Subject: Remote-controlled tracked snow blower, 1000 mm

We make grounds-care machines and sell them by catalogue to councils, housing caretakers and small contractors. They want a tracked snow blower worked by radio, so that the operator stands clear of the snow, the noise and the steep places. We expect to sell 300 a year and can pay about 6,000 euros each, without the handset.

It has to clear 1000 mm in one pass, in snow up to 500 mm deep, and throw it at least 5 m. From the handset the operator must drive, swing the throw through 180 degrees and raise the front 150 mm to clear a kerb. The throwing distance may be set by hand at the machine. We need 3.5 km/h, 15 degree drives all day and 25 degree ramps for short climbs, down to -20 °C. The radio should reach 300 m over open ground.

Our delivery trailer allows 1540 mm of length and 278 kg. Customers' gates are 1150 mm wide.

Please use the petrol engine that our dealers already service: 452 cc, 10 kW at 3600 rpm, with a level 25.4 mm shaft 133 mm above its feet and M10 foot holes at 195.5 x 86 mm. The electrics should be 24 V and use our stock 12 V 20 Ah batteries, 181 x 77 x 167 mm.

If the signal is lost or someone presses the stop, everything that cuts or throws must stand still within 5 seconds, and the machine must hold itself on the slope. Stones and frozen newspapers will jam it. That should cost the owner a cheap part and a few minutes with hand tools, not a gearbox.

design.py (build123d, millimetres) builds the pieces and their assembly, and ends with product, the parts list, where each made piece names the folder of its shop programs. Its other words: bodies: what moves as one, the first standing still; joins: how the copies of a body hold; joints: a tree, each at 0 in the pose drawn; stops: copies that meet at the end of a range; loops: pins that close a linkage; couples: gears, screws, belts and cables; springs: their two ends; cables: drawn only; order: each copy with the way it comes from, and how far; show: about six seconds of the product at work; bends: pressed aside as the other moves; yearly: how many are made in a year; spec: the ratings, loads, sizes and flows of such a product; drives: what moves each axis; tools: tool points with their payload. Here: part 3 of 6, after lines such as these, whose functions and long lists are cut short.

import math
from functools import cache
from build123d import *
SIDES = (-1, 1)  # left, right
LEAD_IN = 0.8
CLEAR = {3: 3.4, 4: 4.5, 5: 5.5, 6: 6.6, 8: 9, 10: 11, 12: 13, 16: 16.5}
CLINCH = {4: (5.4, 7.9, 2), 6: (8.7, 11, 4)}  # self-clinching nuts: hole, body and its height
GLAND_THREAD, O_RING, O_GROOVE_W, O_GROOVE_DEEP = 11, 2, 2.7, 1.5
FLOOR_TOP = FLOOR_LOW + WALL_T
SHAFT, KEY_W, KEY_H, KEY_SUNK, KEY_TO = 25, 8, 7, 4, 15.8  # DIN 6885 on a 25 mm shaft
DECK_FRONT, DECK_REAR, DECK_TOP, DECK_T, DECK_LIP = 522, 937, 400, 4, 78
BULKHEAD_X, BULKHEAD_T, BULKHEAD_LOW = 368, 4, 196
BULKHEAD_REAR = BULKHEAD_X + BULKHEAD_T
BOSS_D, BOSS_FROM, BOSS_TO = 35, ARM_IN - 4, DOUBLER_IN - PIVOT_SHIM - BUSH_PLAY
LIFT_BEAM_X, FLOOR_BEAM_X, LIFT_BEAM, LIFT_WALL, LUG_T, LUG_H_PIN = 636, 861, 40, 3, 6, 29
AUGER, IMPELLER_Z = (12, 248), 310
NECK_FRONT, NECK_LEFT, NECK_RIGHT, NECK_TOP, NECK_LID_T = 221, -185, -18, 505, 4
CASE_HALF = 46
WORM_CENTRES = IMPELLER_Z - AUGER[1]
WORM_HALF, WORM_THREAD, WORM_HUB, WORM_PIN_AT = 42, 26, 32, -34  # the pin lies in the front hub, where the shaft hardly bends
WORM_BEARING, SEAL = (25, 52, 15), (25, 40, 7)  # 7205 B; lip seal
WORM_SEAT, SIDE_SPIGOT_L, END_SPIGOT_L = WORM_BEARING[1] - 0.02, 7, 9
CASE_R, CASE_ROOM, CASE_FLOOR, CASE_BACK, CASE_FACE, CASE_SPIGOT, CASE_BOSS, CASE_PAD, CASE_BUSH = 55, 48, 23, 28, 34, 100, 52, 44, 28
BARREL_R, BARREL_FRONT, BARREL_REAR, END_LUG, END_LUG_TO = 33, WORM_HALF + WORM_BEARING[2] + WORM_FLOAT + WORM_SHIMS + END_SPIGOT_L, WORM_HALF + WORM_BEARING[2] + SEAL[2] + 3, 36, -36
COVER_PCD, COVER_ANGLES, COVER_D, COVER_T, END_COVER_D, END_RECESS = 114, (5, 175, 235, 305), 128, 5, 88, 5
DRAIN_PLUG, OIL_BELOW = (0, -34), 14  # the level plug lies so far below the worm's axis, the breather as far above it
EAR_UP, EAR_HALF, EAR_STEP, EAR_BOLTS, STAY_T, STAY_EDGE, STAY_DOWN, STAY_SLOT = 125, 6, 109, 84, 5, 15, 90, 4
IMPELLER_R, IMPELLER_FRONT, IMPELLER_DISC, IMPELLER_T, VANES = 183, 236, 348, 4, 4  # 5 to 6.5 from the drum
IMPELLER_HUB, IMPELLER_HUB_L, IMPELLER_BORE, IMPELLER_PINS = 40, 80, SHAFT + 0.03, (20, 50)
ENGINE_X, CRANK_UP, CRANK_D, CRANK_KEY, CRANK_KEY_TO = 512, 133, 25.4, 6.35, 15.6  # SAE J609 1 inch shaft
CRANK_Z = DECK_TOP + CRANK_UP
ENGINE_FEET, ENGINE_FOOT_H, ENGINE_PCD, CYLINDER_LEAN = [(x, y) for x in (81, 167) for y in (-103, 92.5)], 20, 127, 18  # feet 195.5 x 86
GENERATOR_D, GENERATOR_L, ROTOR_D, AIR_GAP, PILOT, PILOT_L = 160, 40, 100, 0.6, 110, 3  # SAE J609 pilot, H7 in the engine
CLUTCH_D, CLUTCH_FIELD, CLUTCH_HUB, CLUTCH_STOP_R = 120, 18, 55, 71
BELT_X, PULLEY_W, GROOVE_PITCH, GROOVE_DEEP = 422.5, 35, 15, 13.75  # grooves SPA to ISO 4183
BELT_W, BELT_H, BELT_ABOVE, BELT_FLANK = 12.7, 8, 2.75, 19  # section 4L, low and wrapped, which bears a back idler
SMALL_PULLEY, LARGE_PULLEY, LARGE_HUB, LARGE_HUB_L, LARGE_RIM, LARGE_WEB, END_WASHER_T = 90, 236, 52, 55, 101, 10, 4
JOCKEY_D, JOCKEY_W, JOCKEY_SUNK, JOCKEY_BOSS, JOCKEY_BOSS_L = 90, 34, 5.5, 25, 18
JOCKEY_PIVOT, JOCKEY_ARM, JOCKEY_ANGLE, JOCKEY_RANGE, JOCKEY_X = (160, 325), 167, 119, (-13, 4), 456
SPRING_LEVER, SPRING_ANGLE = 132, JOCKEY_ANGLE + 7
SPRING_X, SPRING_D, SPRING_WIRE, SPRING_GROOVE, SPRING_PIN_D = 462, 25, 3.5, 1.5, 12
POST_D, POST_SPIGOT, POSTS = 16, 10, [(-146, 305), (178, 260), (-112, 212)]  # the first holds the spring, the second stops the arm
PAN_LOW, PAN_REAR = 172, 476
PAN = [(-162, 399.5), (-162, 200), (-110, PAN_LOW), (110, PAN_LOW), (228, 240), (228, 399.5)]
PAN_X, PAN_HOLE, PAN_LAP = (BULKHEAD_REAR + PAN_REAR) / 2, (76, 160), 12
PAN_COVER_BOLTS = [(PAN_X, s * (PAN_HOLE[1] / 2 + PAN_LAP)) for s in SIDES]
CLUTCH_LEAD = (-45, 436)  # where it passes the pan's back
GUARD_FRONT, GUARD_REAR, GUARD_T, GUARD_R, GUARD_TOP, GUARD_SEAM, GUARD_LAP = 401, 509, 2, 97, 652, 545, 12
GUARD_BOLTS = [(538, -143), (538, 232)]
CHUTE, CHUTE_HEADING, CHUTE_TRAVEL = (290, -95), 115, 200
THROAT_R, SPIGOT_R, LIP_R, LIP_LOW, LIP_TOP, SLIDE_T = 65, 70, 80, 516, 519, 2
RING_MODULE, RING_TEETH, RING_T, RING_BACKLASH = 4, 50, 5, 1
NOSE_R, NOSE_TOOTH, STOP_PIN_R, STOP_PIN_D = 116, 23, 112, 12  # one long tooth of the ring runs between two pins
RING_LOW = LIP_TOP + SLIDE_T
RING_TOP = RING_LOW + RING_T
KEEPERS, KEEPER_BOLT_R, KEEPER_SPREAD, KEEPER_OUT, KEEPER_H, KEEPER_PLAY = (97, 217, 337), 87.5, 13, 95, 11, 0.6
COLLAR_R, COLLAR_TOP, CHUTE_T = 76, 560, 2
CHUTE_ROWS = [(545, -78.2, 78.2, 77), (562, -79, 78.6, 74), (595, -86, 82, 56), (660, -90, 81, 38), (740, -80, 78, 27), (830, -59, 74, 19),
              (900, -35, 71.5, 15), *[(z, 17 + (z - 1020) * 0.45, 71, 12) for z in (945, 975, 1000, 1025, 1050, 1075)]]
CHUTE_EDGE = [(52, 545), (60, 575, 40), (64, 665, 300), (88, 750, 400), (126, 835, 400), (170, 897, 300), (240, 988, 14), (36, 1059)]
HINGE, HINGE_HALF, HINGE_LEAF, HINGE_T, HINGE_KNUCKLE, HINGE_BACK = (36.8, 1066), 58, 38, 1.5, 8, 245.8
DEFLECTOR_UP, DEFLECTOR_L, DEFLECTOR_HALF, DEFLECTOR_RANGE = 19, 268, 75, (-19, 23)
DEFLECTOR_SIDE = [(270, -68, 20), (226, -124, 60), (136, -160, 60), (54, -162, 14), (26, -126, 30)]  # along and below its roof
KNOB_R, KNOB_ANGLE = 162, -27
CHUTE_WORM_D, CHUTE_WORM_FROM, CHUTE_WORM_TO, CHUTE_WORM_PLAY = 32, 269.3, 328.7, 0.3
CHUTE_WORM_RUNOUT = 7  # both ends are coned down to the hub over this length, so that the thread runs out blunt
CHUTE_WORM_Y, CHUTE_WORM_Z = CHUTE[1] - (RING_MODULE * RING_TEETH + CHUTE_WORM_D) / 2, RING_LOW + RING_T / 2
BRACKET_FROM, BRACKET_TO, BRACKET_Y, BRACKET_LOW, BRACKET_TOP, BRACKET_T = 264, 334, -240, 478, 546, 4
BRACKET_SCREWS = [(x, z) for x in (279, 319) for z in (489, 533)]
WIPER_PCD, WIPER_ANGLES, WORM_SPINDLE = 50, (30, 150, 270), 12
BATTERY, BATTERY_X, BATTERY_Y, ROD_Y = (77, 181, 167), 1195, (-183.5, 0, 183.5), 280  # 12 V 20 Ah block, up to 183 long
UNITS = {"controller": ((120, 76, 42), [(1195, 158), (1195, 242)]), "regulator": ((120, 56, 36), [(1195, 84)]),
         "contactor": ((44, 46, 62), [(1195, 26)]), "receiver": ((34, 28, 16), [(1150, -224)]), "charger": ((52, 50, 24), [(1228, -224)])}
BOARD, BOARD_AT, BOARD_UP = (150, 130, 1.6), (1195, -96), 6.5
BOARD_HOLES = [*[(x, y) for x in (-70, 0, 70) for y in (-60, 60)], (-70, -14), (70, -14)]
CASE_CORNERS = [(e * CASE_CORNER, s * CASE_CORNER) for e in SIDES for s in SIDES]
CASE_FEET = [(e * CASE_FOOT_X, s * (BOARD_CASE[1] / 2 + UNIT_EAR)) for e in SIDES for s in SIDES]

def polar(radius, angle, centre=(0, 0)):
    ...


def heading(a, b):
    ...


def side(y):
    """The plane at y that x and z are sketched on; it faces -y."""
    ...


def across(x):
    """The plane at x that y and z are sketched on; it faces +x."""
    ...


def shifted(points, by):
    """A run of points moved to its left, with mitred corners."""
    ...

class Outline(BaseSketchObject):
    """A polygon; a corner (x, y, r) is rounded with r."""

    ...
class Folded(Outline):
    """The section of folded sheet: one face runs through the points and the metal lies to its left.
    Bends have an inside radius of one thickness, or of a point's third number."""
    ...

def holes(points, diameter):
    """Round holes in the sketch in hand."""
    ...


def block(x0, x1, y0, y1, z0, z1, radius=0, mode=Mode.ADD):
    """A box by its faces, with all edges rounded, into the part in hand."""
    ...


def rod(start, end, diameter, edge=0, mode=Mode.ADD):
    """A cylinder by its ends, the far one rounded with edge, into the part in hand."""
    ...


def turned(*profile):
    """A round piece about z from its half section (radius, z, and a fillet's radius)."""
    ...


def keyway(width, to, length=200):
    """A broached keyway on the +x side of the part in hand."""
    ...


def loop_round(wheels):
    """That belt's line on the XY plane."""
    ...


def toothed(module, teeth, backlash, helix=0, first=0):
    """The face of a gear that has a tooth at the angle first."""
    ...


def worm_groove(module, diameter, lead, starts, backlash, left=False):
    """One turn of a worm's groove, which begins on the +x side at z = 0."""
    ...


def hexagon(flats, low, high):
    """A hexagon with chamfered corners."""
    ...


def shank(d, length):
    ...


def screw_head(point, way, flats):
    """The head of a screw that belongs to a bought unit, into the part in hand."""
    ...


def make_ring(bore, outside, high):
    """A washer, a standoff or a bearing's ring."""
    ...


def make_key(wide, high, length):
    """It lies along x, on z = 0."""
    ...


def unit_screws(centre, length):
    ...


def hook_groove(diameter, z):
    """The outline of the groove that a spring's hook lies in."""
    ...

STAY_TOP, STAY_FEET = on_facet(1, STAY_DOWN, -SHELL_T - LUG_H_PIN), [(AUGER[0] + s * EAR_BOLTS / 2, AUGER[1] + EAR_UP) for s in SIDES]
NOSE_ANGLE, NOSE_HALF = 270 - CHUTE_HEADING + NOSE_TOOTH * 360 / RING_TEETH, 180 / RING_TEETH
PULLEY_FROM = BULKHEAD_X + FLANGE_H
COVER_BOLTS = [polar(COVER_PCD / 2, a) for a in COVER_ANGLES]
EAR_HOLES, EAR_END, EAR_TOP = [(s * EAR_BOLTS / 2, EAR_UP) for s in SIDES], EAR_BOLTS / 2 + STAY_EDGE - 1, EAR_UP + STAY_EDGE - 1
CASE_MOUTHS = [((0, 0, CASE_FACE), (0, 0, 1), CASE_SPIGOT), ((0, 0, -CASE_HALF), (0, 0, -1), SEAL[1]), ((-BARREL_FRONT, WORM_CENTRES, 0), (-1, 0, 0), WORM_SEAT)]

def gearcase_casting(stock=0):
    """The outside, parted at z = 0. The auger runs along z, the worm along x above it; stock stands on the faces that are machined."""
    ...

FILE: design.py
def gearcase_room():
    """What the core leaves: the wheel's room and the worm's, with stock in their seats."""
    with BuildPart() as room:
        add(turned((0, -CASE_FLOOR + 2), (CASE_ROOM, -CASE_FLOOR + 2, 1), (CASE_ROOM, CASE_FACE + 2), (CASE_ROOM - 2, CASE_FACE + 30), (0, CASE_FACE + 30)))
        rod((-BARREL_FRONT - 30, WORM_CENTRES, 0), (WORM_HALF + 8, WORM_CENTRES, 0), WORM_BEARING[1] - 5)
        rod((0, WORM_CENTRES, 0), (BARREL_REAR + 30, WORM_CENTRES, 0), SEAL[1] - 6)
    return room.part


def make_gearcase():
    with BuildPart() as case:
        add(gearcase_casting())
        add(gearcase_room(), mode=Mode.SUBTRACT)
        for start, end, diameter in (((0, 0, CASE_FACE - SIDE_SPIGOT_L - 0.5), (0, 0, CASE_FACE), CASE_SPIGOT), ((0, 0, -CASE_FLOOR), (0, 0, 0), CASE_PAD), ((0, 0, -CASE_HALF), (0, 0, 0), CASE_BUSH),
                                     ((0, 0, -CASE_HALF), (0, 0, SEAL[2] - CASE_HALF), SEAL[1]),
                                     ((-BARREL_FRONT, WORM_CENTRES, 0), (WORM_HALF + WORM_BEARING[2], WORM_CENTRES, 0), WORM_SEAT),
                                     ((0, WORM_CENTRES, 0), (BARREL_REAR, WORM_CENTRES, 0), SEAL[1])):
            rod(start, end, diameter, mode=Mode.SUBTRACT)
        block(-EAR_END, EAR_END, EAR_STEP, EAR_TOP, EAR_HALF, CASE_FACE, mode=Mode.SUBTRACT)
        with Locations(*[(x, y, EAR_HALF) for x, y in EAR_HOLES]):
            Hole(CLEAR[10] / 2, 2 * EAR_HALF)
        with Locations(*[(x, y, CASE_FACE) for x, y in COVER_BOLTS], *[Plane((-BARREL_FRONT, WORM_CENTRES + s * END_LUG, 0), z_dir=(-1, 0, 0)) for s in SIDES]):
            Hole(3, 13)
            Hole(2.5, 16)
        for mouth, out, diameter in CASE_MOUTHS:
            with Locations(Plane(origin=mouth, z_dir=out)):
                CounterSinkHole(diameter / 2 - 0.1, diameter / 2 + LEAD_IN, 1, 90)
    return case.part


SIDE_RING_AT, END_RING_AT = CASE_FACE - SIDE_SPIGOT_L / 2, -END_SPIGOT_L / 2


def sealed_spigot(bore, tip, ring, shoulder):
    """The outline of a cover's spigot from its tip to its shoulder, with the groove for an O-ring."""
    r, root = bore / 2 - 0.03, bore / 2 - O_GROOVE_DEEP
    return [(r - 0.5, tip), (r, tip + 0.5), (r, ring - O_GROOVE_W / 2), (root, ring - O_GROOVE_W / 2), (root, ring + O_GROOVE_W / 2), (r, ring + O_GROOVE_W / 2), (r, shoulder)]


def side_cover_blank():
    top, tip = CASE_FACE + COVER_T, CASE_FACE - SIDE_SPIGOT_L
    return turned((14, CASE_FLOOR + 0.5), (14.5, CASE_FLOOR), (20, CASE_FLOOR), (22, tip), *sealed_spigot(CASE_SPIGOT, tip, SIDE_RING_AT, CASE_FACE),
                  (COVER_D / 2, CASE_FACE), (COVER_D / 2, top - 1), (COVER_D / 2 - 1, top), (24, top), (24, CASE_HALF), (SEAL[1] / 2 + 0.5, CASE_HALF),
                  (SEAL[1] / 2, CASE_HALF - 0.5), (SEAL[1] / 2, CASE_HALF - SEAL[2]), (14, CASE_HALF - SEAL[2]))


def make_side_cover():
    with BuildPart() as cover:
        add(side_cover_blank())
        with Locations(*COVER_BOLTS):
            Hole(CLEAR[6] / 2, 2 * CASE_HALF)
        with Locations(DRAIN_PLUG):
            Hole(4, 2 * CASE_HALF)
    return cover.part


def end_cover_blank():
    """Its spigot takes the worm's thrust through the shims on the front bearing's outer ring."""
    return turned((0, -END_RECESS), (21, -END_RECESS), (21, -END_SPIGOT_L), *sealed_spigot(WORM_BEARING[1], -END_SPIGOT_L, END_RING_AT, 0),
                  (END_COVER_D / 2, 0), (END_COVER_D / 2, COVER_T - 1), (END_COVER_D / 2 - 1, COVER_T), (0, COVER_T))


def make_end_cover():
    with BuildPart() as cover:
        add(end_cover_blank())
        with PolarLocations(END_LUG, 2):
            Hole(CLEAR[6] / 2)
        with PolarLocations(OIL_BELOW, 2):
            Hole(4)
    return cover.part


def make_breather():
    with BuildPart() as breather:
        add([hexagon(12, 0, 5), shank(8, 8)])
        rod((0, 0, 4), (0, 0, 11), 11, 2)
    return breather.part


def make_stay():
    """Its slot takes up the height of the welded roof; its bolts are tightened last, with the shafts running free."""
    with BuildPart() as stay:
        with BuildSketch(Plane.XZ):
            add(Face(loop_round([(*point, STAY_EDGE) for point in (*STAY_FEET, STAY_TOP)])))
            holes(STAY_FEET, CLEAR[10])
            with Locations(STAY_TOP):
                SlotCenterToCenter(STAY_SLOT, CLEAR[10], 90, mode=Mode.SUBTRACT)
        extrude(amount=STAY_T)
    return stay.part


def make_impeller_disc():
    with BuildPart() as disc:
        with BuildSketch():
            Circle(IMPELLER_R)
            holes([(0, 0)], IMPELLER_HUB + 0.3)
            with PolarLocations(110, VANES, 180 / VANES):
                Circle(16, mode=Mode.SUBTRACT)
        extrude(amount=IMPELLER_T)
    return disc.part


def impeller_hub_blank(stock=0):
    """stock stands in its bore, which is reamed after disc and vanes are welded on; the pin holes are drilled then too."""
    r, mouth, big, long = IMPELLER_BORE / 2 - stock, IMPELLER_BORE / 2 + LEAD_IN, IMPELLER_HUB / 2, IMPELLER_HUB_L
    half = [(r, mouth - r), (mouth, 0), (big - LEAD_IN, 0), (big, LEAD_IN)]
    return turned(*half, *[(radius, long - z) for radius, z in half[::-1]])


def make_impeller_hub():
    with BuildPart() as hub:
        add(impeller_hub_blank())
        for z in IMPELLER_PINS:
            rod((-IMPELLER_HUB, 0, z), (IMPELLER_HUB, 0, z), 6, mode=Mode.SUBTRACT)
    return hub.part


def make_vane():
    """It stands along x on the disc at z = 0 and reaches to -z; its lip leads toward -y."""
    deep, tip = IMPELLER_DISC - IMPELLER_FRONT, IMPELLER_R - 1
    with BuildPart() as vane:
        with BuildSketch(Plane.YZ):
            Folded([(-IMPELLER_T / 2, 0), (-IMPELLER_T / 2, 20 - deep), (-24, 3 - deep)], IMPELLER_T)
        extrude(amount=tip)
        with BuildSketch(Plane.XZ):
            Outline((IMPELLER_HUB / 2, 0), (tip, 0), (tip, -deep - 5), (95, -deep - 5), (95, 30 - deep), (IMPELLER_HUB / 2, 46 - deep))
        extrude(amount=40, both=True, mode=Mode.INTERSECT)
    return vane.part

# ---------------------------------------------------------------- belt drive

def grooved_rim(pitch_d, middle=0):
    """A two-groove rim's outline, from -z to +z."""
    top = pitch_d / 2 + BELT_ABOVE
    low = BELT_W / 2 - GROOVE_DEEP * math.tan(math.radians(BELT_FLANK))
    grooves = [(r, s * GROOVE_PITCH / 2 + z) for s in SIDES for r, z in ((top, -BELT_W / 2), (top - GROOVE_DEEP, -low), (top - GROOVE_DEEP, low), (top, BELT_W / 2))]
    return [(r, z + middle) for r, z in ((top - 0.5, -PULLEY_W / 2), (top, 0.5 - PULLEY_W / 2), *grooves, (top, PULLEY_W / 2 - 0.5), (top - 0.5, PULLEY_W / 2))]


# The clutch sits on the crankshaft, measured from the engine's flange. Current pulls its armature in; without it, leaf springs pull the armature out and against the brake.
CLUTCH_FROM = GENERATOR_L + 1
CLUTCH_TO = CLUTCH_FROM + CLUTCH_HUB


def make_clutch_field():
    """The coil, on a bearing of its own. A screw's head in the slot of its ear keeps it from turning."""
    with BuildPart() as field:
        add(turned((20.1, CLUTCH_FROM + 3.2), (24.2, CLUTCH_FROM + 3.2), (24.2, CLUTCH_FROM + 0.5), (CLUTCH_D / 2, CLUTCH_FROM + 0.5, 3), (CLUTCH_D / 2, CLUTCH_FROM + CLUTCH_FIELD),
                   (20.1, CLUTCH_FROM + CLUTCH_FIELD)))
        block(-14, 14, -GENERATOR_D / 2, 4 - CLUTCH_D / 2, CLUTCH_FROM + 1, CLUTCH_FROM + 5)
        block(-6.7, 6.7, -GENERATOR_D, 7 - CLUTCH_STOP_R, 0, CLUTCH_TO, mode=Mode.SUBTRACT)
    return field.part


def make_clutch_pulley():
    """Hub, rotor, armature and pulley, as they turn together when the clutch is in."""
    r, big, middle = CRANK_D / 2, CLUTCH_D / 2, ENGINE_X - BELT_X
    rotor, neck = CLUTCH_FROM + CLUTCH_FIELD + 0.2, middle - PULLEY_W / 2
    with BuildPart() as pulley:
        add(turned((r, CLUTCH_FROM + LEAD_IN), (r + LEAD_IN, CLUTCH_FROM), (24, CLUTCH_FROM), (24, CLUTCH_FROM + 3), (20, CLUTCH_FROM + 3), (20, rotor),
                   (big, rotor), (big, rotor + 6), (big - 2, rotor + 6), (big - 2, neck - 2),
                   (36, neck - 2), (36, neck), *grooved_rim(SMALL_PULLEY, middle), (22, middle + PULLEY_W / 2), (22, CLUTCH_TO), (r, CLUTCH_TO)))
        keyway(CRANK_KEY, CRANK_KEY_TO)
    return pulley.part


HUB_FRONT = PULLEY_FROM - BELT_X
HUB_REAR = HUB_FRONT + LARGE_HUB_L


def pulley_web(stock=0):
    """The cast faces from rim to hub, at +z and at -z, with their draft."""
    rim, hub, half, web = LARGE_RIM, LARGE_HUB / 2, PULLEY_W / 2 + stock, LARGE_WEB / 2
    lean = lambda z: 0.05 * (abs(z) - web)
    return ([(rim + lean(half), half), (rim, web, 4), (hub, web, 4), (hub - lean(HUB_REAR + stock), HUB_REAR + stock)],
            [(hub - lean(HUB_FRONT - stock), HUB_FRONT - stock), (hub, -web, 4), (rim, -web, 4), (rim + lean(half), -half)])


def large_pulley_blank():
    r, (rear, front) = SHAFT / 2, pulley_web()
    return turned((r, HUB_FRONT + 0.8), (r + 0.8, HUB_FRONT), *front, *grooved_rim(LARGE_PULLEY), *rear, (r + 0.8, HUB_REAR), (r, HUB_REAR - 0.8))


def make_large_pulley():
    with BuildPart() as pulley:
        add(large_pulley_blank())
        keyway(KEY_W, KEY_TO)
    return pulley.part


def make_end_washer():
    """Of the scraper's hard plate, as it bridges the hub's bore."""
    with BuildPart() as washer:
        with BuildSketch():
            Circle(20)
            holes([(0, 0)], CLEAR[10])
        extrude(amount=END_WASHER_T)
    return washer.part


JOCKEY, SPRING_EYE = polar(JOCKEY_ARM, JOCKEY_ANGLE, JOCKEY_PIVOT), polar(SPRING_LEVER, SPRING_ANGLE, JOCKEY_PIVOT)
BELT_WHEELS = [(0, IMPELLER_Z, LARGE_PULLEY / 2), (*JOCKEY, -JOCKEY_D / 2 - BELT_ABOVE), (0, CRANK_Z, SMALL_PULLEY / 2)]


def make_belt():
    """It lies on the XY plane, as the jockey wheel tightens it."""
    line = loop_round(BELT_WHEELS)
    low = BELT_W / 2 - BELT_H * math.tan(math.radians(BELT_FLANK))
    with BuildPart() as belt:
        with BuildSketch(Plane(line @ 0, (line % 0).cross(Vector(0, 0, 1)), line % 0)):
            Outline((BELT_ABOVE, -BELT_W / 2), (BELT_ABOVE, BELT_W / 2), (BELT_ABOVE - BELT_H, low), (BELT_ABOVE - BELT_H, -low))
        sweep(path=line)
    return belt.part


ARM_FACE, JOCKEY_FROM = JOCKEY_X - LUG_T / 2, BELT_X - JOCKEY_W / 2
JOCKEY_BOSS_FROM = ARM_FACE + LUG_T - JOCKEY_BOSS_L


def make_jockey_arm():
    """A guard post stands in the slot of its tail."""
    low, high = (heading(JOCKEY_PIVOT, POSTS[1]) - end for end in JOCKEY_RANGE[::-1])
    slot = [polar(math.dist(JOCKEY_PIVOT, POSTS[1]), a, JOCKEY_PIVOT) for a in (low, (low + high) / 2, high)]
    with BuildPart() as arm:
        with BuildSketch(Plane.YZ):
            add(Face(loop_round([(*JOCKEY, 17.5), (*SPRING_EYE, 12), (*JOCKEY_PIVOT, 25)])))
            add(Face(loop_round([(*JOCKEY_PIVOT, 25), (*slot[0], 18), (*slot[2], 18)])))
            SlotArc(Edge.make_three_point_arc(*slot), POST_D + 0.4, mode=Mode.SUBTRACT)
            for point, diameter in ((JOCKEY, JOCKEY_BOSS), (JOCKEY_PIVOT, BOSS_D), (SPRING_EYE, SPRING_PIN_D)):
                holes([point], diameter + 0.2)
        extrude(amount=LUG_T / 2, both=True)
    return arm.part


def make_jockey_boss():
    """Tapped M12."""
    return make_ring(12, JOCKEY_BOSS, JOCKEY_BOSS_L)


def make_spring_stud():
    """It is welded into the arm, whose front face is z = 0."""
    r, groove = SPRING_PIN_D / 2, SPRING_X - ARM_FACE
    return turned((0, 0), (r, 0), *hook_groove(SPRING_PIN_D, groove), (r, groove + 5), (r - 1, groove + 6), (0, groove + 6))


def make_jockey_wheel():
    r, sunk = JOCKEY_D / 2, JOCKEY_SUNK + 1.5
    half = [(10.1, sunk), (r - 5, sunk), (r - 4, 0), (r - 1, 0), (r, 1)]
    return turned(*half, *[(radius, JOCKEY_W - z) for radius, z in half[::-1]])


def make_jockey_hub():
    end, sunk = JOCKEY_BOSS_FROM - JOCKEY_FROM, JOCKEY_SUNK + 1.3
    return turned((6.1, JOCKEY_SUNK), (12, JOCKEY_SUNK), (12, sunk), (10, sunk), (10, JOCKEY_W - sunk), (12, JOCKEY_W - sunk), (12, end), (6.1, end))


SPRING_WAY = heading(POSTS[0], SPRING_EYE)
SPRING_FROM = polar(POST_D / 2 - SPRING_GROOVE, SPRING_WAY + 180, POSTS[0])
SPRING_TO = polar(SPRING_PIN_D / 2 - SPRING_GROOVE, SPRING_WAY, SPRING_EYE)


def make_jockey_spring():
    """Along z, from the inside of one hook to the inside of the other; the hooks lie in the XZ plane."""
    length, coil, inside = math.dist(SPRING_FROM, SPRING_TO), (SPRING_D - SPRING_WIRE) / 2, SPRING_D / 2 - SPRING_WIRE
    with BuildPart() as hook:
        with BuildLine(Plane.XZ) as wire:
            Line((coil, SPRING_D + 1), (coil, inside))
            CenterArc((0, inside), coil, 0, -200)
        with BuildSketch(Plane.XY.offset(SPRING_D + 1)):
            with Locations((coil, 0)):
                Circle(SPRING_WIRE / 2 - 0.01)
        sweep(path=wire.line)
    with BuildPart() as spring:
        add(Pos(0, 0, SPRING_D) * make_ring(2 * inside, SPRING_D, length - 2 * SPRING_D))
        add([hook.part, hook.part.mirror(Plane.XY.offset(length / 2))])
    return spring.part


def guard_section():
    """The guard's outside from the right flange to the left one."""
    flange, crown, right, left = DECK_TOP + GUARD_T, (0, GUARD_TOP - GUARD_R), 38, 172
    apex = polar(GUARD_R / math.cos(math.radians((left - right) / 2)), (left + right) / 2, crown)
    knee = polar(150, right - 90, polar(GUARD_R, right, crown))
    heel = apex[0] + (apex[1] - flange) * math.tan(math.radians(left))
    return [(GUARD_BOLTS[1][1] + 15, flange), (knee[0] + 44, flange), (knee[0] + 44, 430), knee, (*apex, GUARD_R - GUARD_T), (heel, flange), (PAN[0][0], flange)]


def guard_left(z, inside=0):
    """Where the guard's left side, or a line so far inside it, passes the height z."""
    a, b = shifted(guard_section()[-3:-1], inside)[0]
    return a[0] + (b[0] - a[0]) * (z - a[1]) / (b[1] - a[1]), z


def make_belt_guard():
    """The hood and the right side, whose flange runs on to the deck."""
    x, y = GUARD_BOLTS[1]
    with BuildPart() as guard:
        with BuildSketch(across(GUARD_FRONT)):
            Folded([*guard_section()[:-2], guard_left(GUARD_SEAM)], GUARD_T)
        extrude(amount=GUARD_REAR - GUARD_FRONT)
        block(BULKHEAD_X + 0.5, x + 9, y - 15, y + 15, DECK_TOP, DECK_TOP + GUARD_T)
        with Locations((x, y, DECK_TOP + GUARD_T)):
            Hole(CLEAR[6] / 2, GUARD_T)
    return guard.part


def make_guard_skirt():
    """The guard's left side, lapped under the hood."""
    (x, y), flange = GUARD_BOLTS[0], DECK_TOP + GUARD_T
    with BuildPart() as skirt:
        with BuildSketch(across(GUARD_FRONT)):
            Folded([guard_left(GUARD_SEAM + GUARD_LAP, GUARD_T), guard_left(flange, GUARD_T), (PAN[0][0], flange)], GUARD_T)
        extrude(amount=GUARD_REAR - GUARD_FRONT)
        block(GUARD_FRONT, x + 9, PAN[0][0], y + 12, DECK_TOP, flange)
        with Locations((x, y, flange)):
            Hole(CLEAR[6] / 2, GUARD_T)
    return skirt.part


def make_guard_front():
    section = guard_section()[1:-1]
    with BuildPart() as front:
        with BuildSketch(across(GUARD_FRONT)):
            Outline(*[(*p[:2], GUARD_R if len(p) > 2 else 2) for p in section])
        extrude(amount=-GUARD_T)
    return front.part


COLLAR_GAP = GENERATOR_D / 2 + 3


def make_guard_back():
    """It is welded inside the guard, and comes down over the generator."""
    section = guard_section()
    inside, lap = shifted(section, GUARD_T + 0.1)[0], GUARD_SEAM + GUARD_LAP + 1
    with BuildPart() as back:
        with BuildSketch(across(PAN_REAR)):
            Outline(*[(*p, GUARD_R - GUARD_T - 0.1 if len(q) > 2 else GUARD_T) for p, q in zip(inside[1:-2], section[1:-2])],
                    guard_left(lap, GUARD_T + 0.1), guard_left(lap, 2 * GUARD_T + 0.1), guard_left(DECK_TOP + GUARD_T, 2 * GUARD_T + 0.1))
            with Locations((0, DECK_TOP)):
                SlotCenterToCenter(2 * CRANK_UP, 2 * COLLAR_GAP, 90, mode=Mode.SUBTRACT)
        extrude(amount=GUARD_T)
    return back.part


def make_guard_sill():
    """It closes the belts' room between bulkhead and guard."""
    with BuildPart() as sill:
        with BuildSketch(Plane.XY.offset(DECK_TOP - GUARD_T)):
            with Locations((BULKHEAD_REAR, PAN[0][0] + GUARD_T + 1)):
                Rectangle(GUARD_FRONT - BULKHEAD_REAR, PAN[-1][0] - PAN[0][0] - 2 * GUARD_T - 2, align=Align.MIN)
        extrude(amount=GUARD_T)
    return sill.part


def make_belt_pan():
    """It closes the belts' room from below; melt water leaves by the gap at its front."""
    with BuildPart() as pan:
        with BuildSketch(across(BULKHEAD_REAR + 0.5)):
            Folded(PAN, GUARD_T)
        extrude(amount=PAN_REAR - BULKHEAD_REAR - 0.5)
        with BuildSketch(Plane.XY.offset(PAN_LOW)):
            with Locations((PAN_X, 0)):
                RectangleRounded(*PAN_HOLE, 12)
            with Locations(*PAN_COVER_BOLTS):
                Circle(CLINCH[6][0] / 2)
        extrude(amount=GUARD_T, mode=Mode.SUBTRACT)
    return pan.part


def make_pan_cover():
    with BuildPart() as cover:
        with BuildSketch(Plane.XY.offset(PAN_LOW)):
            with Locations((PAN_X, 0)):
                RectangleRounded(PAN_HOLE[0] + 2 * PAN_LAP, PAN_HOLE[1] + 4 * PAN_LAP, 10)
            holes(PAN_COVER_BOLTS, CLEAR[6] + 0.4)
        extrude(amount=-GUARD_T)
    return cover.part


def make_pan_back():
    """Its tongue fills the guard's back under the generator."""
    half, top = COLLAR_GAP - 1.5, CRANK_Z - 36
    with BuildPart() as back:
        with BuildSketch(across(PAN_REAR)):
            Outline(PAN[0], *[(*p, 2 * GUARD_T) for p in PAN[1:-1]], PAN[-1], (half, PAN[0][1]), (half, top), (-half, top), (-half, PAN[0][1]))
            holes([(0, CRANK_Z)], 2 * COLLAR_GAP)
            holes(POSTS, CLEAR[6] + 0.4)
            holes([CLUTCH_LEAD], 14)
        extrude(amount=GUARD_T)
    return back.part


def make_grommet():
    """Its groove begins at z = 0."""
    return turned((2.7, -2), (9.5, -2, 1), (9.5, 0), (7, 0), (7, GUARD_T), (9.5, GUARD_T), (9.5, GUARD_T + 2, 1), (2.7, GUARD_T + 2))


# ---------------------------------------------------------------- engine and generator
# The engine's origin lies under the middle of its flange, on the deck; its shaft points to -x.

CYLINDER_X = 106
ENGINE_FLANGE_BOLTS = [polar(ENGINE_PCD / 2, 45 + 90 * k, (0, CRANK_UP)) for k in range(4)]
CRANK_END = 2 - CLUTCH_TO
CRANK_KEY_L = 80


def along_cylinder(out):
    """The plane square to the cylinder, so far from the crank; its y points up."""
    y, z = polar(1, 180 - CYLINDER_LEAN)
    return Plane((CYLINDER_X, y * out, CRANK_UP + z * out), (1, 0, 0), (0, y, z))


@cache
def make_engine_block():
    with BuildPart() as engine:
        with BuildSketch(across(34)):
            Outline((-82, 12, 10), (80, 12, 10), (112, 100, 50), (104, 240, 60), (-70, 240, 40), (-104, 150, 30), (-96, 70, 30))
        extrude(amount=154)
        with BuildSketch(across(34)):
            Outline((-92, 8, 16), (86, 8, 16), (116, 100, 50), (108, 244, 60), (-74, 244, 40), (-110, 150, 30), (-108, 60, 30))
        extrude(amount=-30)
        fillet(engine.edges().group_by(Axis.X)[0], 12)
        rod((8, 0, CRANK_UP), (0, 0, CRANK_UP), ENGINE_PCD + 24)
        for y, z in ((-94, 18), (-110, 112), (-80, 232), (100, 228), (118, 100), (88, 18)):
            rod((44, y, z), (8, y, z), 20, 2)
            screw_head((8, y, z), (-1, 0, 0), 11)  # the side cover's bolts
        rod((34, -110, 112), (66, -110, 112), 15, 3)
        rod((36, -84, 62), (36, -114, 68), 36, 3)
        rod((36, -110, 67), (36, -124, 70), 24, 2)  # oil filler
        with BuildSketch(Plane((36, -122, 69.5), (1, 0, 0), (0, -14, 3))):
            SlotOverall(21, 4, 110)
        extrude(amount=8)
        for y0, y1 in ((-125, -70), (70, 114)):
            with BuildSketch():
                Outline((59, y0, 10), (189, y0, 10), (189, y1, 10), (59, y1, 10))
            extrude(amount=ENGINE_FOOT_H)
        rod((120, -110, 11), (120, -128, 11), 21)
        screw_head((120, -128, 11), (0, -1, 0), 12)  # drain plug
        for x in (112, 136):
            block(x - 2, x + 2, -102, -80, ENGINE_FOOT_H, 110)
        with BuildSketch(along_cylinder(60)):
            RectangleRounded(104, 104, 24)
        extrude(amount=196)
        for out in range(112, 250, 14):
            with BuildSketch(along_cylinder(out)):
                RectangleRounded(138, 128, 14)
            extrude(amount=4)
        rod((186, 0, CRANK_UP), (194, 0, CRANK_UP), 120)
        rod((150, 132, 165), (40, 132, 165), 64, 5)  # starter motor
        rod((0, 0, CRANK_UP), (60, 0, CRANK_UP), 35.2, mode=Mode.SUBTRACT)
        rod((0, 0, CRANK_UP), (PILOT_L + 0.5, 0, CRANK_UP), PILOT, mode=Mode.SUBTRACT)
        with Locations(*[Plane((0, y, z), z_dir=(-1, 0, 0)) for y, z in ENGINE_FLANGE_BOLTS]):
            Hole(4, 18)
        for x, y in ENGINE_FEET:
            rod((x, y, 0), (x, y, ENGINE_FOOT_H), CLEAR[10], mode=Mode.SUBTRACT)
            rod((x, y, ENGINE_FOOT_H), (x, y, 84), 27, mode=Mode.SUBTRACT)
    return engine.part


def make_valve_cover():
    with BuildPart() as cover:
        with BuildSketch(along_cylinder(258)) as rim:
            RegularPolygon(64, 8, rotation=22.5)
            fillet(rim.vertices(), 22)
        extrude(amount=16, taper=8)
        with BuildSketch(along_cylinder(274)) as crown:
            RegularPolygon(51, 6)
            fillet(crown.vertices(), 18)
        extrude(amount=16, taper=22)
        add(along_cylinder(290) * turned((0, 0), (25, 0), (22, 4), (17, 4), (17, 1), (0, 1)))
        rod(*[along_cylinder(269).from_local_coords(point) for point in ((4, 46), (36, 80))], 18, 4)  # spark plug cap
    return cover.part


def make_valve_cover_bolt():
    with BuildPart() as bolt:
        add([along_cylinder(291) * shape for shape in (make_ring(1, 28, 3), hexagon(13, 1, 10))])
    return bolt.part


def make_head_shield():
    """The bright baffle round the cylinder head."""
    with BuildPart() as shield:
        with BuildSketch(along_cylinder(256)):
            Outline((66, -72, 6), (66, 30, 20), (30, 66, 20), (-52, 66, 24), (-70, 0, 20), (-112, -14, 22), (-100, -52, 24), (-40, -76, 20))
        extrude(amount=2)
        with BuildSketch(along_cylinder(258)):
            Outline((-70, -10, 4), (-102, -20, 12), (-94, -46, 14), (-44, -68, 4), (-66, -34, 20))
        extrude(amount=7, taper=20)
        with BuildSketch(along_cylinder(258)):
            with Locations((14, -67)):
                SlotOverall(96, 5, 2)
        extrude(amount=3, taper=20)
        for x, y in ((15, -73), (-64, 18)):
            rod(*[along_cylinder(out).from_local_coords((x, y)) for out in (256, 258)], 16)
            screw_head(along_cylinder(258).from_local_coords((x, y - 1)), along_cylinder(0).z_dir, 8)
        add(make_valve_cover(), mode=Mode.SUBTRACT)
    return shield.part


def make_throttle_plate():
    with BuildPart() as plate:
        with BuildSketch(side(-228)):
            Outline((156, 262, 4), (168, 252, 6), (200, 282, 4), (232, 276, 6), (232, 290, 6), (200, 300, 8), (154, 300, 6))
        extrude(amount=2)
        for x, z in ((166, 291), (225, 284)):
            screw_head((x, -230, z), (0, -1, 0), 9)
        with BuildSketch(side(-230)):
            Outline((161, 264, 3), (168, 258, 4), (192, 281, 5), (177, 284, 4), (160, 281, 3))
        extrude(amount=1.5, taper=30)
        add(make_engine_block(), mode=Mode.SUBTRACT)
    return plate.part


def make_exhaust():
    with BuildPart() as pipe:
        block(0, 35, -214, -170, 196, 308, 6)
        block(-2, 42, -230, -164, 188, 204, 3)
        screw_head((16, -221, 204), (0, 0, 1), 11)  # the flange's nut
        add(make_engine_block(), mode=Mode.SUBTRACT)
    return pipe.part


def make_muffler():
    x0, x1, y0, y1, z0, z1 = -49, 120, -280, -112, 308, 423
    with BuildPart() as muffler:
        with BuildSketch(Plane.XY.offset(z0)):
            Outline((x0, y0, 20), (x1, y0, 20), (x1, y1, 20), (x0, y1, 20))
        extrude(amount=z1 - z0)
        fillet(muffler.edges().group_by(Axis.Z)[-1], 18)
        with BuildSketch(Plane.XY.offset(z1 - 32)):
            Outline((x0 - 1.5, y0 - 1.5, 21), (x1 + 1.5, y0 - 1.5, 21), (x1 + 1.5, y1 + 1.5, 21), (x0 - 1.5, y1 + 1.5, 21))
        extrude(amount=3)
        with BuildSketch(side(y0)):
            with Locations((-9, 353), (83, 353)):
                with GridLocations(0, 13, 1, 5):
                    SlotOverall(34, 7)
        extrude(amount=-6, mode=Mode.SUBTRACT)
        with BuildSketch(across(x0)):
            with Locations((-196, 348)):
                with GridLocations(24, 36, 5, 2):
                    SlotOverall(32, 9, 65)
        extrude(amount=6, mode=Mode.SUBTRACT)
        rod((36, y0, 358), (36, y0 - 3, 358), 54)
        rod((36, y0, 358), (36, y0 - 16, 358), 42, 9)  # outlet hood
        for x, z in (polar(30, 45 + 90 * k, (36, 358)) for k in range(4)):
            rod((x, y0, z), (x, y0 - 3, z), 12)
            screw_head((x, y0 - 3, z), (0, -1, 0), 7)
        for x in (19, 76):
            screw_head((x, y0, z0 + 7), (0, -1, 0), 7)
        with BuildSketch(side(y0)):
            with Locations((37, z0 + 15)):
                SlotOverall(44, 5)
        extrude(amount=1.5, taper=30)
        with BuildSketch(Plane.XY.offset(z1)):
            Outline((-20, -258, 8), (42, -258, 8), (54, -134, 8), (2, -134, 8))
        extrude(amount=-2, taper=40, mode=Mode.SUBTRACT)
        for x, y in ((28, -240), (24, -150)):
            screw_head((x, y, z1 - 2), (0, 0, 1), 10)
    return muffler.part


def make_air_cleaner():
    x0, x1, y0, y1, z0, z1 = 175, 320, -274, -80, 300, 420
    with BuildPart() as cleaner:
        with BuildSketch(Plane.XY.offset(z0)):
            Outline((x0, y0, 22), (x1, y0, 22), (x1, y1, 22), (x0, y1, 22))
        extrude(amount=z1 - z0)
        fillet(cleaner.edges().group_by(Axis.Z)[-1], 19)
        with BuildSketch(Plane.XY.offset(z0)):
            Outline((x0 - 2, y0 - 2, 24), (x1 + 2, y0 - 2, 24), (x1 + 2, y1 + 2, 24), (x0 - 2, y1 + 2, 24))
        extrude(amount=30)
        rod((252, -140, z1 - 5), (252, -140, z1), 48, mode=Mode.SUBTRACT)
        rod((252, -140, z1 - 5), (252, -140, z1 + 5), 16, 3)
        block(249, 255, -160, -120, z1 - 6, z1 + 8, 2.5)  # wing nut
    return cleaner.part


def make_intake():
    with BuildPart() as intake:
        ribs = [(r, z + dz) for z in (248, 256, 264) for r, dz in ((25, -2), (27, -1), (27, 1), (25, 2))]
        add(Pos(280, -215) * turned((0, 172), (25, 172, 8), *ribs, (25, 270), (31, 284), (31, 300), (0, 300)))
        block(276, 306, -246, -226, 222, 236, 3)  # choke lever
        block(274, 278, -247, -232, 200, 236, 1)
        rod((284, -230, 208), (284, -242, 208), 16)
        screw_head((284, -242, 208), (0, -1, 0), 10)
        block(168, 262, -226, -204, 246, 260, 6)  # breather hose
        add(make_engine_block(), mode=Mode.SUBTRACT)
    return intake.part


def make_carburettor():
    with BuildPart() as carburettor:
        rod((172, -215, 202), (255, -215, 202), 36)
        for x in (196, 247):
            block(x, x + 8, -246, -190, 180, 220, 3)
        add(Pos(226, -218) * turned((0, 141), (6, 141), (6, 152), (23, 152, 6), (23, 178), (27, 178), (27, 184), (20, 186), (20, 214, 3), (6, 214), (6, 236), (0, 236)))
        rod((232, -222, 196), (232, -250, 196), 14, 1)
        screw_head((232, -250, 196), (0, -1, 0), 7)  # idle screw
        screw_head((226, -218, 150), (0, 0, -1), 13)  # the bowl's bolt
        rod((226, -243, 214), (273, -243, 212), 5)  # choke link
        rod((200, -215, 215), (204, -215, 240), 11, 3)  # fuel inlet
        block(222, 252, -224, -208, 230, 234)
        add(make_engine_block(), mode=Mode.SUBTRACT)
    return carburettor.part


def make_fan_cover():
    with BuildPart() as cover:
        add(Plane((194, 0, CRANK_UP + 8), z_dir=(1, 0, 0)) * turned((0, 0), (138, 0), (138, 72, 22), (104, 72), (98, 118, 16), (0, 118)))
        block(194, 252, -160, -60, 130, 256, 16)
        for y, z in (polar(137, a, (0, CRANK_UP + 8)) for a in (200, 238)):
            screw_head((212, y, z), (0, y, z - CRANK_UP - 8), 8)
        for y, z in (polar(112, 60 * k, (0, CRANK_UP + 8)) for k in range(6)):
            screw_head((266, y, z), (1, 0, 0), 8)  # the rope starter's screws
        rod((292, -80, 116), (318, -122, 114), 14)
        add(Plane((322, -128, 114), z_dir=(0.75, 0.1, 0.65)) * turned((0, -36), (10, -36, 5), (13, 0), (10, 36, 5), (0, 36)))  # rope handle
    return cover.part


TANK_CAP, TANK_TOP = (226, 62), 414


def make_fuel_tank():
    with BuildPart() as tank:
        block(28, 282, -72, 186, 286, TANK_TOP, 34)
        block(24, 286, -76, 190, 336, 340, 1.5)
        for x in (60, 150):
            block(x, x + 24, -20, 40, 240, 290)
        rod((*TANK_CAP, TANK_TOP - 4), (*TANK_CAP, TANK_TOP + 6), 60)
        for d, high in ((46, 4), (34, 7), (22, 10)):
            rod((92, 62, TANK_TOP - 4), (92, 62, TANK_TOP + high), d, 2)  # gauge
        block(108, 118, 54, 70, TANK_TOP - 2, TANK_TOP + 20, 3)
    return tank.part


def make_fuel_cap():
    with BuildPart() as cap:
        with Locations((*TANK_CAP, TANK_TOP + 6)):
            add(turned((0, 5), (34, 5), (36, 9), (36, 27, 5), (0, 27)))
    return cap.part


def make_filler_ring():
    with BuildPart() as ring:
        with Locations((*TANK_CAP, TANK_TOP + 6)):
            add(turned((0, 0), (38, 0), (38, 5, 2), (0, 5)))
    return ring.part


def crank_key_plane():
    return Plane((CRANK_END + 3 + CRANK_KEY_L / 2, 0, CRANK_UP + CRANK_KEY_TO - 0.2 - CRANK_KEY))


def make_crankshaft():
    with BuildPart() as shaft:
        rod((-2, 0, CRANK_UP), (60, 0, CRANK_UP), 35)
        rod((0, 0, CRANK_UP), (CRANK_END, 0, CRANK_UP), CRANK_D, 0.8)
        rod((CRANK_END, 0, CRANK_UP), (CRANK_END + 28, 0, CRANK_UP), 10, mode=Mode.SUBTRACT)
        add(crank_key_plane() * make_key(CRANK_KEY, CRANK_KEY, CRANK_KEY_L), mode=Mode.SUBTRACT)
    return shaft.part


def make_generator_stator():
    """It lies on the engine's flange at z = 0. Its pilot, turned with its bore, centres it to 0.04."""
    r, bore, pilot = GENERATOR_D / 2, ROTOR_D / 2 + AIR_GAP, PILOT / 2 - 0.02
    with BuildPart() as stator:
        add(turned((bore, -PILOT_L), (pilot - 0.5, -PILOT_L), (pilot, 0.5 - PILOT_L), (pilot, 0), (r, 0), (r, GENERATOR_L, 2), (21, GENERATOR_L), (21, GENERATOR_L - 5), (bore, GENERATOR_L - 5)))
        with Locations((0, 0, GENERATOR_L)):
            with PolarLocations(ENGINE_PCD / 2, 4, 45):
                CounterBoreHole(CLEAR[8] / 2, 7.5, 10)
            with PolarLocations(36, 8):
                Hole(7, 5)
            with Locations((0, -CLUTCH_STOP_R)):
                Hole(4, 15)
    return stator.part


def make_generator_rotor():
    r, end = ROTOR_D / 2, GENERATOR_L - 8
    with BuildPart() as rotor:
        add(turned((CRANK_D / 2, 2), (20, 2), (20, 3), (r, 3), (r, end), (20, end), (20, CLUTCH_FROM), (CRANK_D / 2, CLUTCH_FROM)))
        keyway(CRANK_KEY, CRANK_KEY_TO)
    return rotor.part


# ---------------------------------------------------------------- chute
# Its pieces stand on the chute's axis and throw toward +x.

KEEPER_BOLTS = [polar(KEEPER_BOLT_R, a + s * KEEPER_SPREAD) for a in KEEPERS for s in SIDES]
KEEPER_HOOK = LIP_LOW - RING_LOW - KEEPER_PLAY
KNOB = polar(KNOB_R, KNOB_ANGLE, HINGE)
CHUTE_HALF = CHUTE_ROWS[-1][2]


@cache
def chute_form(wall):
    """The chute's outside, or the room so far inside it, open toward +x."""
    sections = []
    for k, (z, back, half, radius) in enumerate(CHUTE_ROWS):
        below, above = CHUTE_ROWS[max(k - 1, 0)], CHUTE_ROWS[min(k + 1, len(CHUTE_ROWS) - 1)]
        x, y, r = back + wall * math.hypot(1, (above[1] - below[1]) / (above[0] - below[0])), half - wall, radius - wall
        front = 260 + 5 * wall
        sections.append(Pos(0, 0, z) * Outline((front, y), (x, y, r), (x, -y, r), (front, -y), mode=Mode.PRIVATE).face().outer_wire())
    return Solid.make_loft(sections)


def make_chute():
    outside, room = chute_form(0), chute_form(CHUTE_T)
    with BuildPart() as chute:
        add(outside)
        add(room, mode=Mode.SUBTRACT)
        with BuildSketch(Plane.XZ):
            Outline((-100, CHUTE_EDGE[0][1] + 1), (CHUTE_EDGE[0][0], CHUTE_EDGE[0][1] + 1), *CHUTE_EDGE[1:], (-100, CHUTE_EDGE[-1][1]))
        extrude(amount=100, both=True, mode=Mode.INTERSECT)
        rod((KNOB[0], 0, KNOB[1]), (KNOB[0], 100, KNOB[1]), CLEAR[8], mode=Mode.SUBTRACT)
    return chute.part


def make_chute_collar():
    with BuildPart() as collar:
        with BuildSketch(Plane.XZ):
            Outline((COLLAR_R - CHUTE_T, RING_TOP), (COLLAR_R, RING_TOP), (COLLAR_R, COLLAR_TOP), (COLLAR_R - CHUTE_T, COLLAR_TOP))
        revolve(axis=Axis.Z, revolution_arc=359.7)
    return collar.part


def make_chute_ring():
    with BuildPart() as ring:
        with BuildSketch(Plane.XY.offset(RING_LOW)):
            add(toothed(RING_MODULE, RING_TEETH, RING_BACKLASH, first=270 - CHUTE_HEADING))
            Outline(*[polar(r, NOSE_ANGLE + s * NOSE_HALF) + (round_,) for r, s, round_ in ((LIP_R, -1, 0), (NOSE_R, -1, 2), (NOSE_R, 1, 2), (LIP_R, 1, 0))])
            holes([(0, 0)], 2 * THROAT_R + 6)
            holes(KEEPER_BOLTS, CLEAR[5])
        extrude(amount=RING_T)
    return ring.part


def make_slide_ring():
    with BuildPart() as ring:
        with BuildSketch():
            Circle(LIP_R)
            Circle(THROAT_R + 2, mode=Mode.SUBTRACT)
        extrude(amount=SLIDE_T)
    return ring.part


def make_keeper():
    """It hangs under the ring, whose underside is z = 0, and hooks under the neck's lip."""
    hook, bore, spread = KEEPER_HOOK, LIP_R + KEEPER_PLAY, KEEPER_SPREAD + 6
    with BuildPart() as keeper:
        with BuildSketch(Plane.XZ.rotated((0, 0, -spread))):
            Outline((bore, 0), (KEEPER_OUT, 0), (KEEPER_OUT, -KEEPER_H), (SPIGOT_R + 4, -KEEPER_H), (SPIGOT_R + 4, hook), (bore, hook))
        revolve(axis=Axis.Z, revolution_arc=2 * spread)
        with Locations(*[polar(KEEPER_BOLT_R, s * KEEPER_SPREAD) for s in SIDES]):
            Hole(2.5)
    return keeper.part


def hinge_leaf(knuckles):
    """A leaf along +x; the pin is the y axis."""
    step = 2 * HINGE_HALF / 5
    with BuildPart() as leaf:
        block(HINGE_KNUCKLE / 2 + 0.5, HINGE_LEAF, -HINGE_HALF, HINGE_HALF, -HINGE_T / 2, HINGE_T / 2)
        for k in knuckles:
            y0, y1 = k * step - HINGE_HALF + 0.1, (k + 1) * step - HINGE_HALF - 0.1
            rod((0, y0, 0), (0, y1, 0), HINGE_KNUCKLE)
            block(0, HINGE_KNUCKLE, y0, y1, -HINGE_T / 2, HINGE_T / 2)
        for y in (step * (k - 1.5) * 1.3 for k in range(4)):
            for s in SIDES:
                rod((HINGE_LEAF - 12, y, s * HINGE_T / 2), (HINGE_LEAF - 12, y, s * (HINGE_T / 2 - 0.3)), 6, mode=Mode.SUBTRACT)  # the spot welds' marks
    return leaf.part


def make_fixed_leaf():
    with BuildPart() as leaf:
        add(hinge_leaf((0, 2, 4)))
        rod((0, -HINGE_HALF + 1, 0), (0, HINGE_HALF - 1, 0), 4)
    return leaf.part


def make_moving_leaf():
    with BuildPart() as leaf:
        add(hinge_leaf((1, 3)))
        rod((0, -HINGE_HALF, 0), (0, HINGE_HALF, 0), 4.15, mode=Mode.SUBTRACT)
    return leaf.part


DEFLECTOR_ROOF, DEFLECTOR_FROM = HINGE_T / 2 + CHUTE_T, HINGE_KNUCKLE / 2 + 0.5


def deflector_side(top):
    """A side's outline, with the slot for the knob's bolt, in the sketch in hand."""
    Outline((DEFLECTOR_FROM, top), (DEFLECTOR_L, top), *DEFLECTOR_SIDE, (DEFLECTOR_FROM, -8))
    low, high = (KNOB_ANGLE - DEFLECTOR_UP + a for a in DEFLECTOR_RANGE)
    SlotArc(Edge.make_three_point_arc(*[polar(KNOB_R, a) for a in (low, (low + high) / 2, high)]), 11.6, mode=Mode.SUBTRACT)


def make_deflector():
    """Its roof runs along x from the hinge, which is the y axis."""
    with BuildPart() as deflector:
        with BuildSketch(across(DEFLECTOR_FROM)):
            Folded([(DEFLECTOR_HALF, -180), (DEFLECTOR_HALF, DEFLECTOR_ROOF), (-DEFLECTOR_HALF, DEFLECTOR_ROOF)], CHUTE_T)
        extrude(amount=DEFLECTOR_L - DEFLECTOR_FROM)
        with BuildSketch(Plane.XZ):
            deflector_side(DEFLECTOR_ROOF)
        extrude(amount=DEFLECTOR_HALF + 1, both=True, mode=Mode.INTERSECT)
    return deflector.part


def make_deflector_cheek():
    """The second side is welded on, as a channel this deep closes round the brake's punch."""
    with BuildPart() as cheek:
        with BuildSketch(side(CHUTE_T - DEFLECTOR_HALF)):
            deflector_side(DEFLECTOR_ROOF - CHUTE_T)
        extrude(amount=CHUTE_T)
    return cheek.part


def make_knob():
    with BuildPart() as knob:
        rod((0, 0, 0), (0, 0, 18), 20)
        with BuildSketch(Plane.XY.offset(14)):
            Outline((0, 42, 6), (-15, 0, 24), (0, -42, 6), (15, 0, 24))
        extrude(amount=14)
        fillet(knob.edges().group_by(Axis.Z)[-1], 2.5)
        Hole(4)
    return knob.part

def make_worm_bracket():
    nose = CHUTE_WORM_Y + 12
    with BuildPart() as bracket:
        with BuildSketch(Plane.XY.offset(440)):
            Folded([(BRACKET_FROM, NECK_LEFT), (BRACKET_FROM, BRACKET_Y), (BRACKET_TO, BRACKET_Y), (BRACKET_TO, NECK_LEFT)], BRACKET_T)
        extrude(amount=BRACKET_TOP - 440)
        with BuildSketch(across(BRACKET_FROM)):
            Outline((BRACKET_Y, BRACKET_TOP), (BRACKET_Y, BRACKET_LOW), (BRACKET_Y + 12, BRACKET_LOW), (NECK_LEFT, 442), (NECK_LEFT, 498), (nose, 506, 4), (nose, BRACKET_TOP, 6))
            holes([(CHUTE_WORM_Y, CHUTE_WORM_Z)], WORM_SPINDLE + 2)
        extrude(amount=BRACKET_TO - BRACKET_FROM, mode=Mode.INTERSECT)
        with Locations(*[side(BRACKET_Y).location * Pos(x, z) for x, z in BRACKET_SCREWS]):
            Hole(2, BRACKET_T)
    return bracket.part


def make_worm_cover():
    with BuildPart() as cover:
        with BuildSketch(across(BRACKET_FROM)):
            Folded([(BRACKET_Y, BRACKET_LOW), (BRACKET_Y, BRACKET_TOP + CHUTE_T), (CHUTE_WORM_Y + 8, BRACKET_TOP + CHUTE_T)], CHUTE_T)
        extrude(amount=BRACKET_TO - BRACKET_FROM)
        with Locations(*[side(BRACKET_Y - CHUTE_T).location * Pos(x, z) for x, z in BRACKET_SCREWS]):
            Hole(CLEAR[4] / 2, CHUTE_T)
    return cover.part


CHUTE_WORM_LEAD = math.pi * RING_MODULE
CHUTE_WORM_PIN = CHUTE_WORM_TO - 7
COUPLING_FROM, COUPLING_TO, COUPLING_SCREW = 342, 364, 355


def chute_worm_blank():
    """Along z, with the ring's axis at z = 0."""
    r, top, hub, low, high = WORM_SPINDLE / 2, CHUTE_WORM_D / 2 + RING_MODULE, 10.5, CHUTE_WORM_FROM - CHUTE[0], CHUTE_WORM_TO - CHUTE[0]
    return turned((r, low), (hub, low), (hub, low + 1), (top, low + 1 + CHUTE_WORM_RUNOUT), (top, high - 16 - CHUTE_WORM_RUNOUT), (hub, high - 16), (hub, high), (r, high))


def make_chute_worm():
    groove = worm_groove(RING_MODULE, CHUTE_WORM_D, CHUTE_WORM_LEAD, 1, CHUTE_WORM_PLAY)
    with BuildPart() as worm:
        add(chute_worm_blank())
        for k in range(-3, 3):
            add(Pos(0, 0, k * CHUTE_WORM_LEAD) * groove, mode=Mode.SUBTRACT)
        rod((-12, 0, CHUTE_WORM_PIN - CHUTE[0]), (12, 0, CHUTE_WORM_PIN - CHUTE[0]), 4, mode=Mode.SUBTRACT)
    return worm.part


def worm_spindle_blank():
    r, start = WORM_SPINDLE / 2 - 0.02, BRACKET_FROM - 7
    return turned((0, start), (r - 0.8, start), (r, start + 0.8), (r, COUPLING_FROM), (9.5, COUPLING_FROM), (10, COUPLING_FROM + 0.5), (10, COUPLING_TO - 0.5), (9.5, COUPLING_TO),
                  (5.5, COUPLING_TO), (5, COUPLING_TO - 0.5), (5, COUPLING_FROM + 5), (0, COUPLING_FROM + 5))


def make_worm_spindle():
    with BuildPart() as spindle:
        add(worm_spindle_blank())
        rod((-12, 0, CHUTE_WORM_PIN), (12, 0, CHUTE_WORM_PIN), 4, mode=Mode.SUBTRACT)
        rod((0, 0, COUPLING_SCREW), (-12, 0, COUPLING_SCREW), 5, mode=Mode.SUBTRACT)
    return spindle.part


WIPER_CAN = (-27, 47)


def make_chute_gearhead():
    """Its feet lie on z = 0 and its shaft points to -z; y is up."""
    with BuildPart() as head:
        add(turned((0, 0), (13, 0), (15, 30), (33, 34, 4), (35, 56), (37, 56), (37, 62, 2), (0, 62)))
        with BuildSketch(Plane.XY.offset(8)):
            with PolarLocations(WIPER_PCD / 4, len(WIPER_ANGLES), WIPER_ANGLES[0]):
                Rectangle(WIPER_PCD / 2, 3)
        extrude(amount=28)
        for x, y in (polar(WIPER_PCD / 2, a) for a in WIPER_ANGLES):
            rod((x, y, 0), (x, y, 36), 15)
            rod((x, y, 0), (x, y, 14), 6, mode=Mode.SUBTRACT)
        for x, y in (polar(36, a) for a in (20, 115, 240, 305)):
            rod((x, y, 48), (x, y, 62), 10)
            rod((x, y, 62), (x, y, 64.5), 7, 1)  # the cover's screws
        rod((WIPER_CAN[0], -32, WIPER_CAN[1]), (WIPER_CAN[0], 34, WIPER_CAN[1]), 24, 4)
        rod((WIPER_CAN[0], -36, WIPER_CAN[1]), (WIPER_CAN[0], -30, WIPER_CAN[1]), 44)
        rod((0, 0, 0), (0, 0, 30), 10.1, mode=Mode.SUBTRACT)
    return head.part


def make_chute_motor():
    with BuildPart() as can:
        rod((WIPER_CAN[0], -36, WIPER_CAN[1]), (WIPER_CAN[0], -116, WIPER_CAN[1]), 42, 5)
        rod((WIPER_CAN[0], -98, WIPER_CAN[1]), (WIPER_CAN[0] - 24, -98, WIPER_CAN[1]), 13, 1.5)  # vent
        rod((WIPER_CAN[0] - 22, -98, WIPER_CAN[1]), (WIPER_CAN[0] - 24, -98, WIPER_CAN[1]), 7, mode=Mode.SUBTRACT)
        add(make_chute_gearhead(), mode=Mode.SUBTRACT)
    return can.part


def make_chute_motor_shaft():
    end = COUPLING_FROM + 7 - BULKHEAD_REAR
    with BuildPart() as shaft:
        rod((0, 0, 30), (0, 0, end), 10, 0.5)
        block(-6, -4, -6, 6, end, -6, mode=Mode.SUBTRACT)
    return shaft.part


# ---------------------------------------------------------------- electrics

BOARD_SCREWS, CASE_SCREWS, FOOT_SCREWS = ([(BOARD_AT[0] + x, BOARD_AT[1] + y) for x, y in points] for points in (BOARD_HOLES, CASE_CORNERS, CASE_FEET))
UNIT_SCREWS = [point for size, places in UNITS.values() for place in places for point in unit_screws(place, size[0])] + FOOT_SCREWS
TRAY_T, TRAY_H, CLAMP_T = 2, 20, 3
BATTERY_LOW = FLOOR_TOP + TRAY_T
BATTERY_TOP = BATTERY_LOW + BATTERY[2]
TERMINAL = (24, 72, 10)
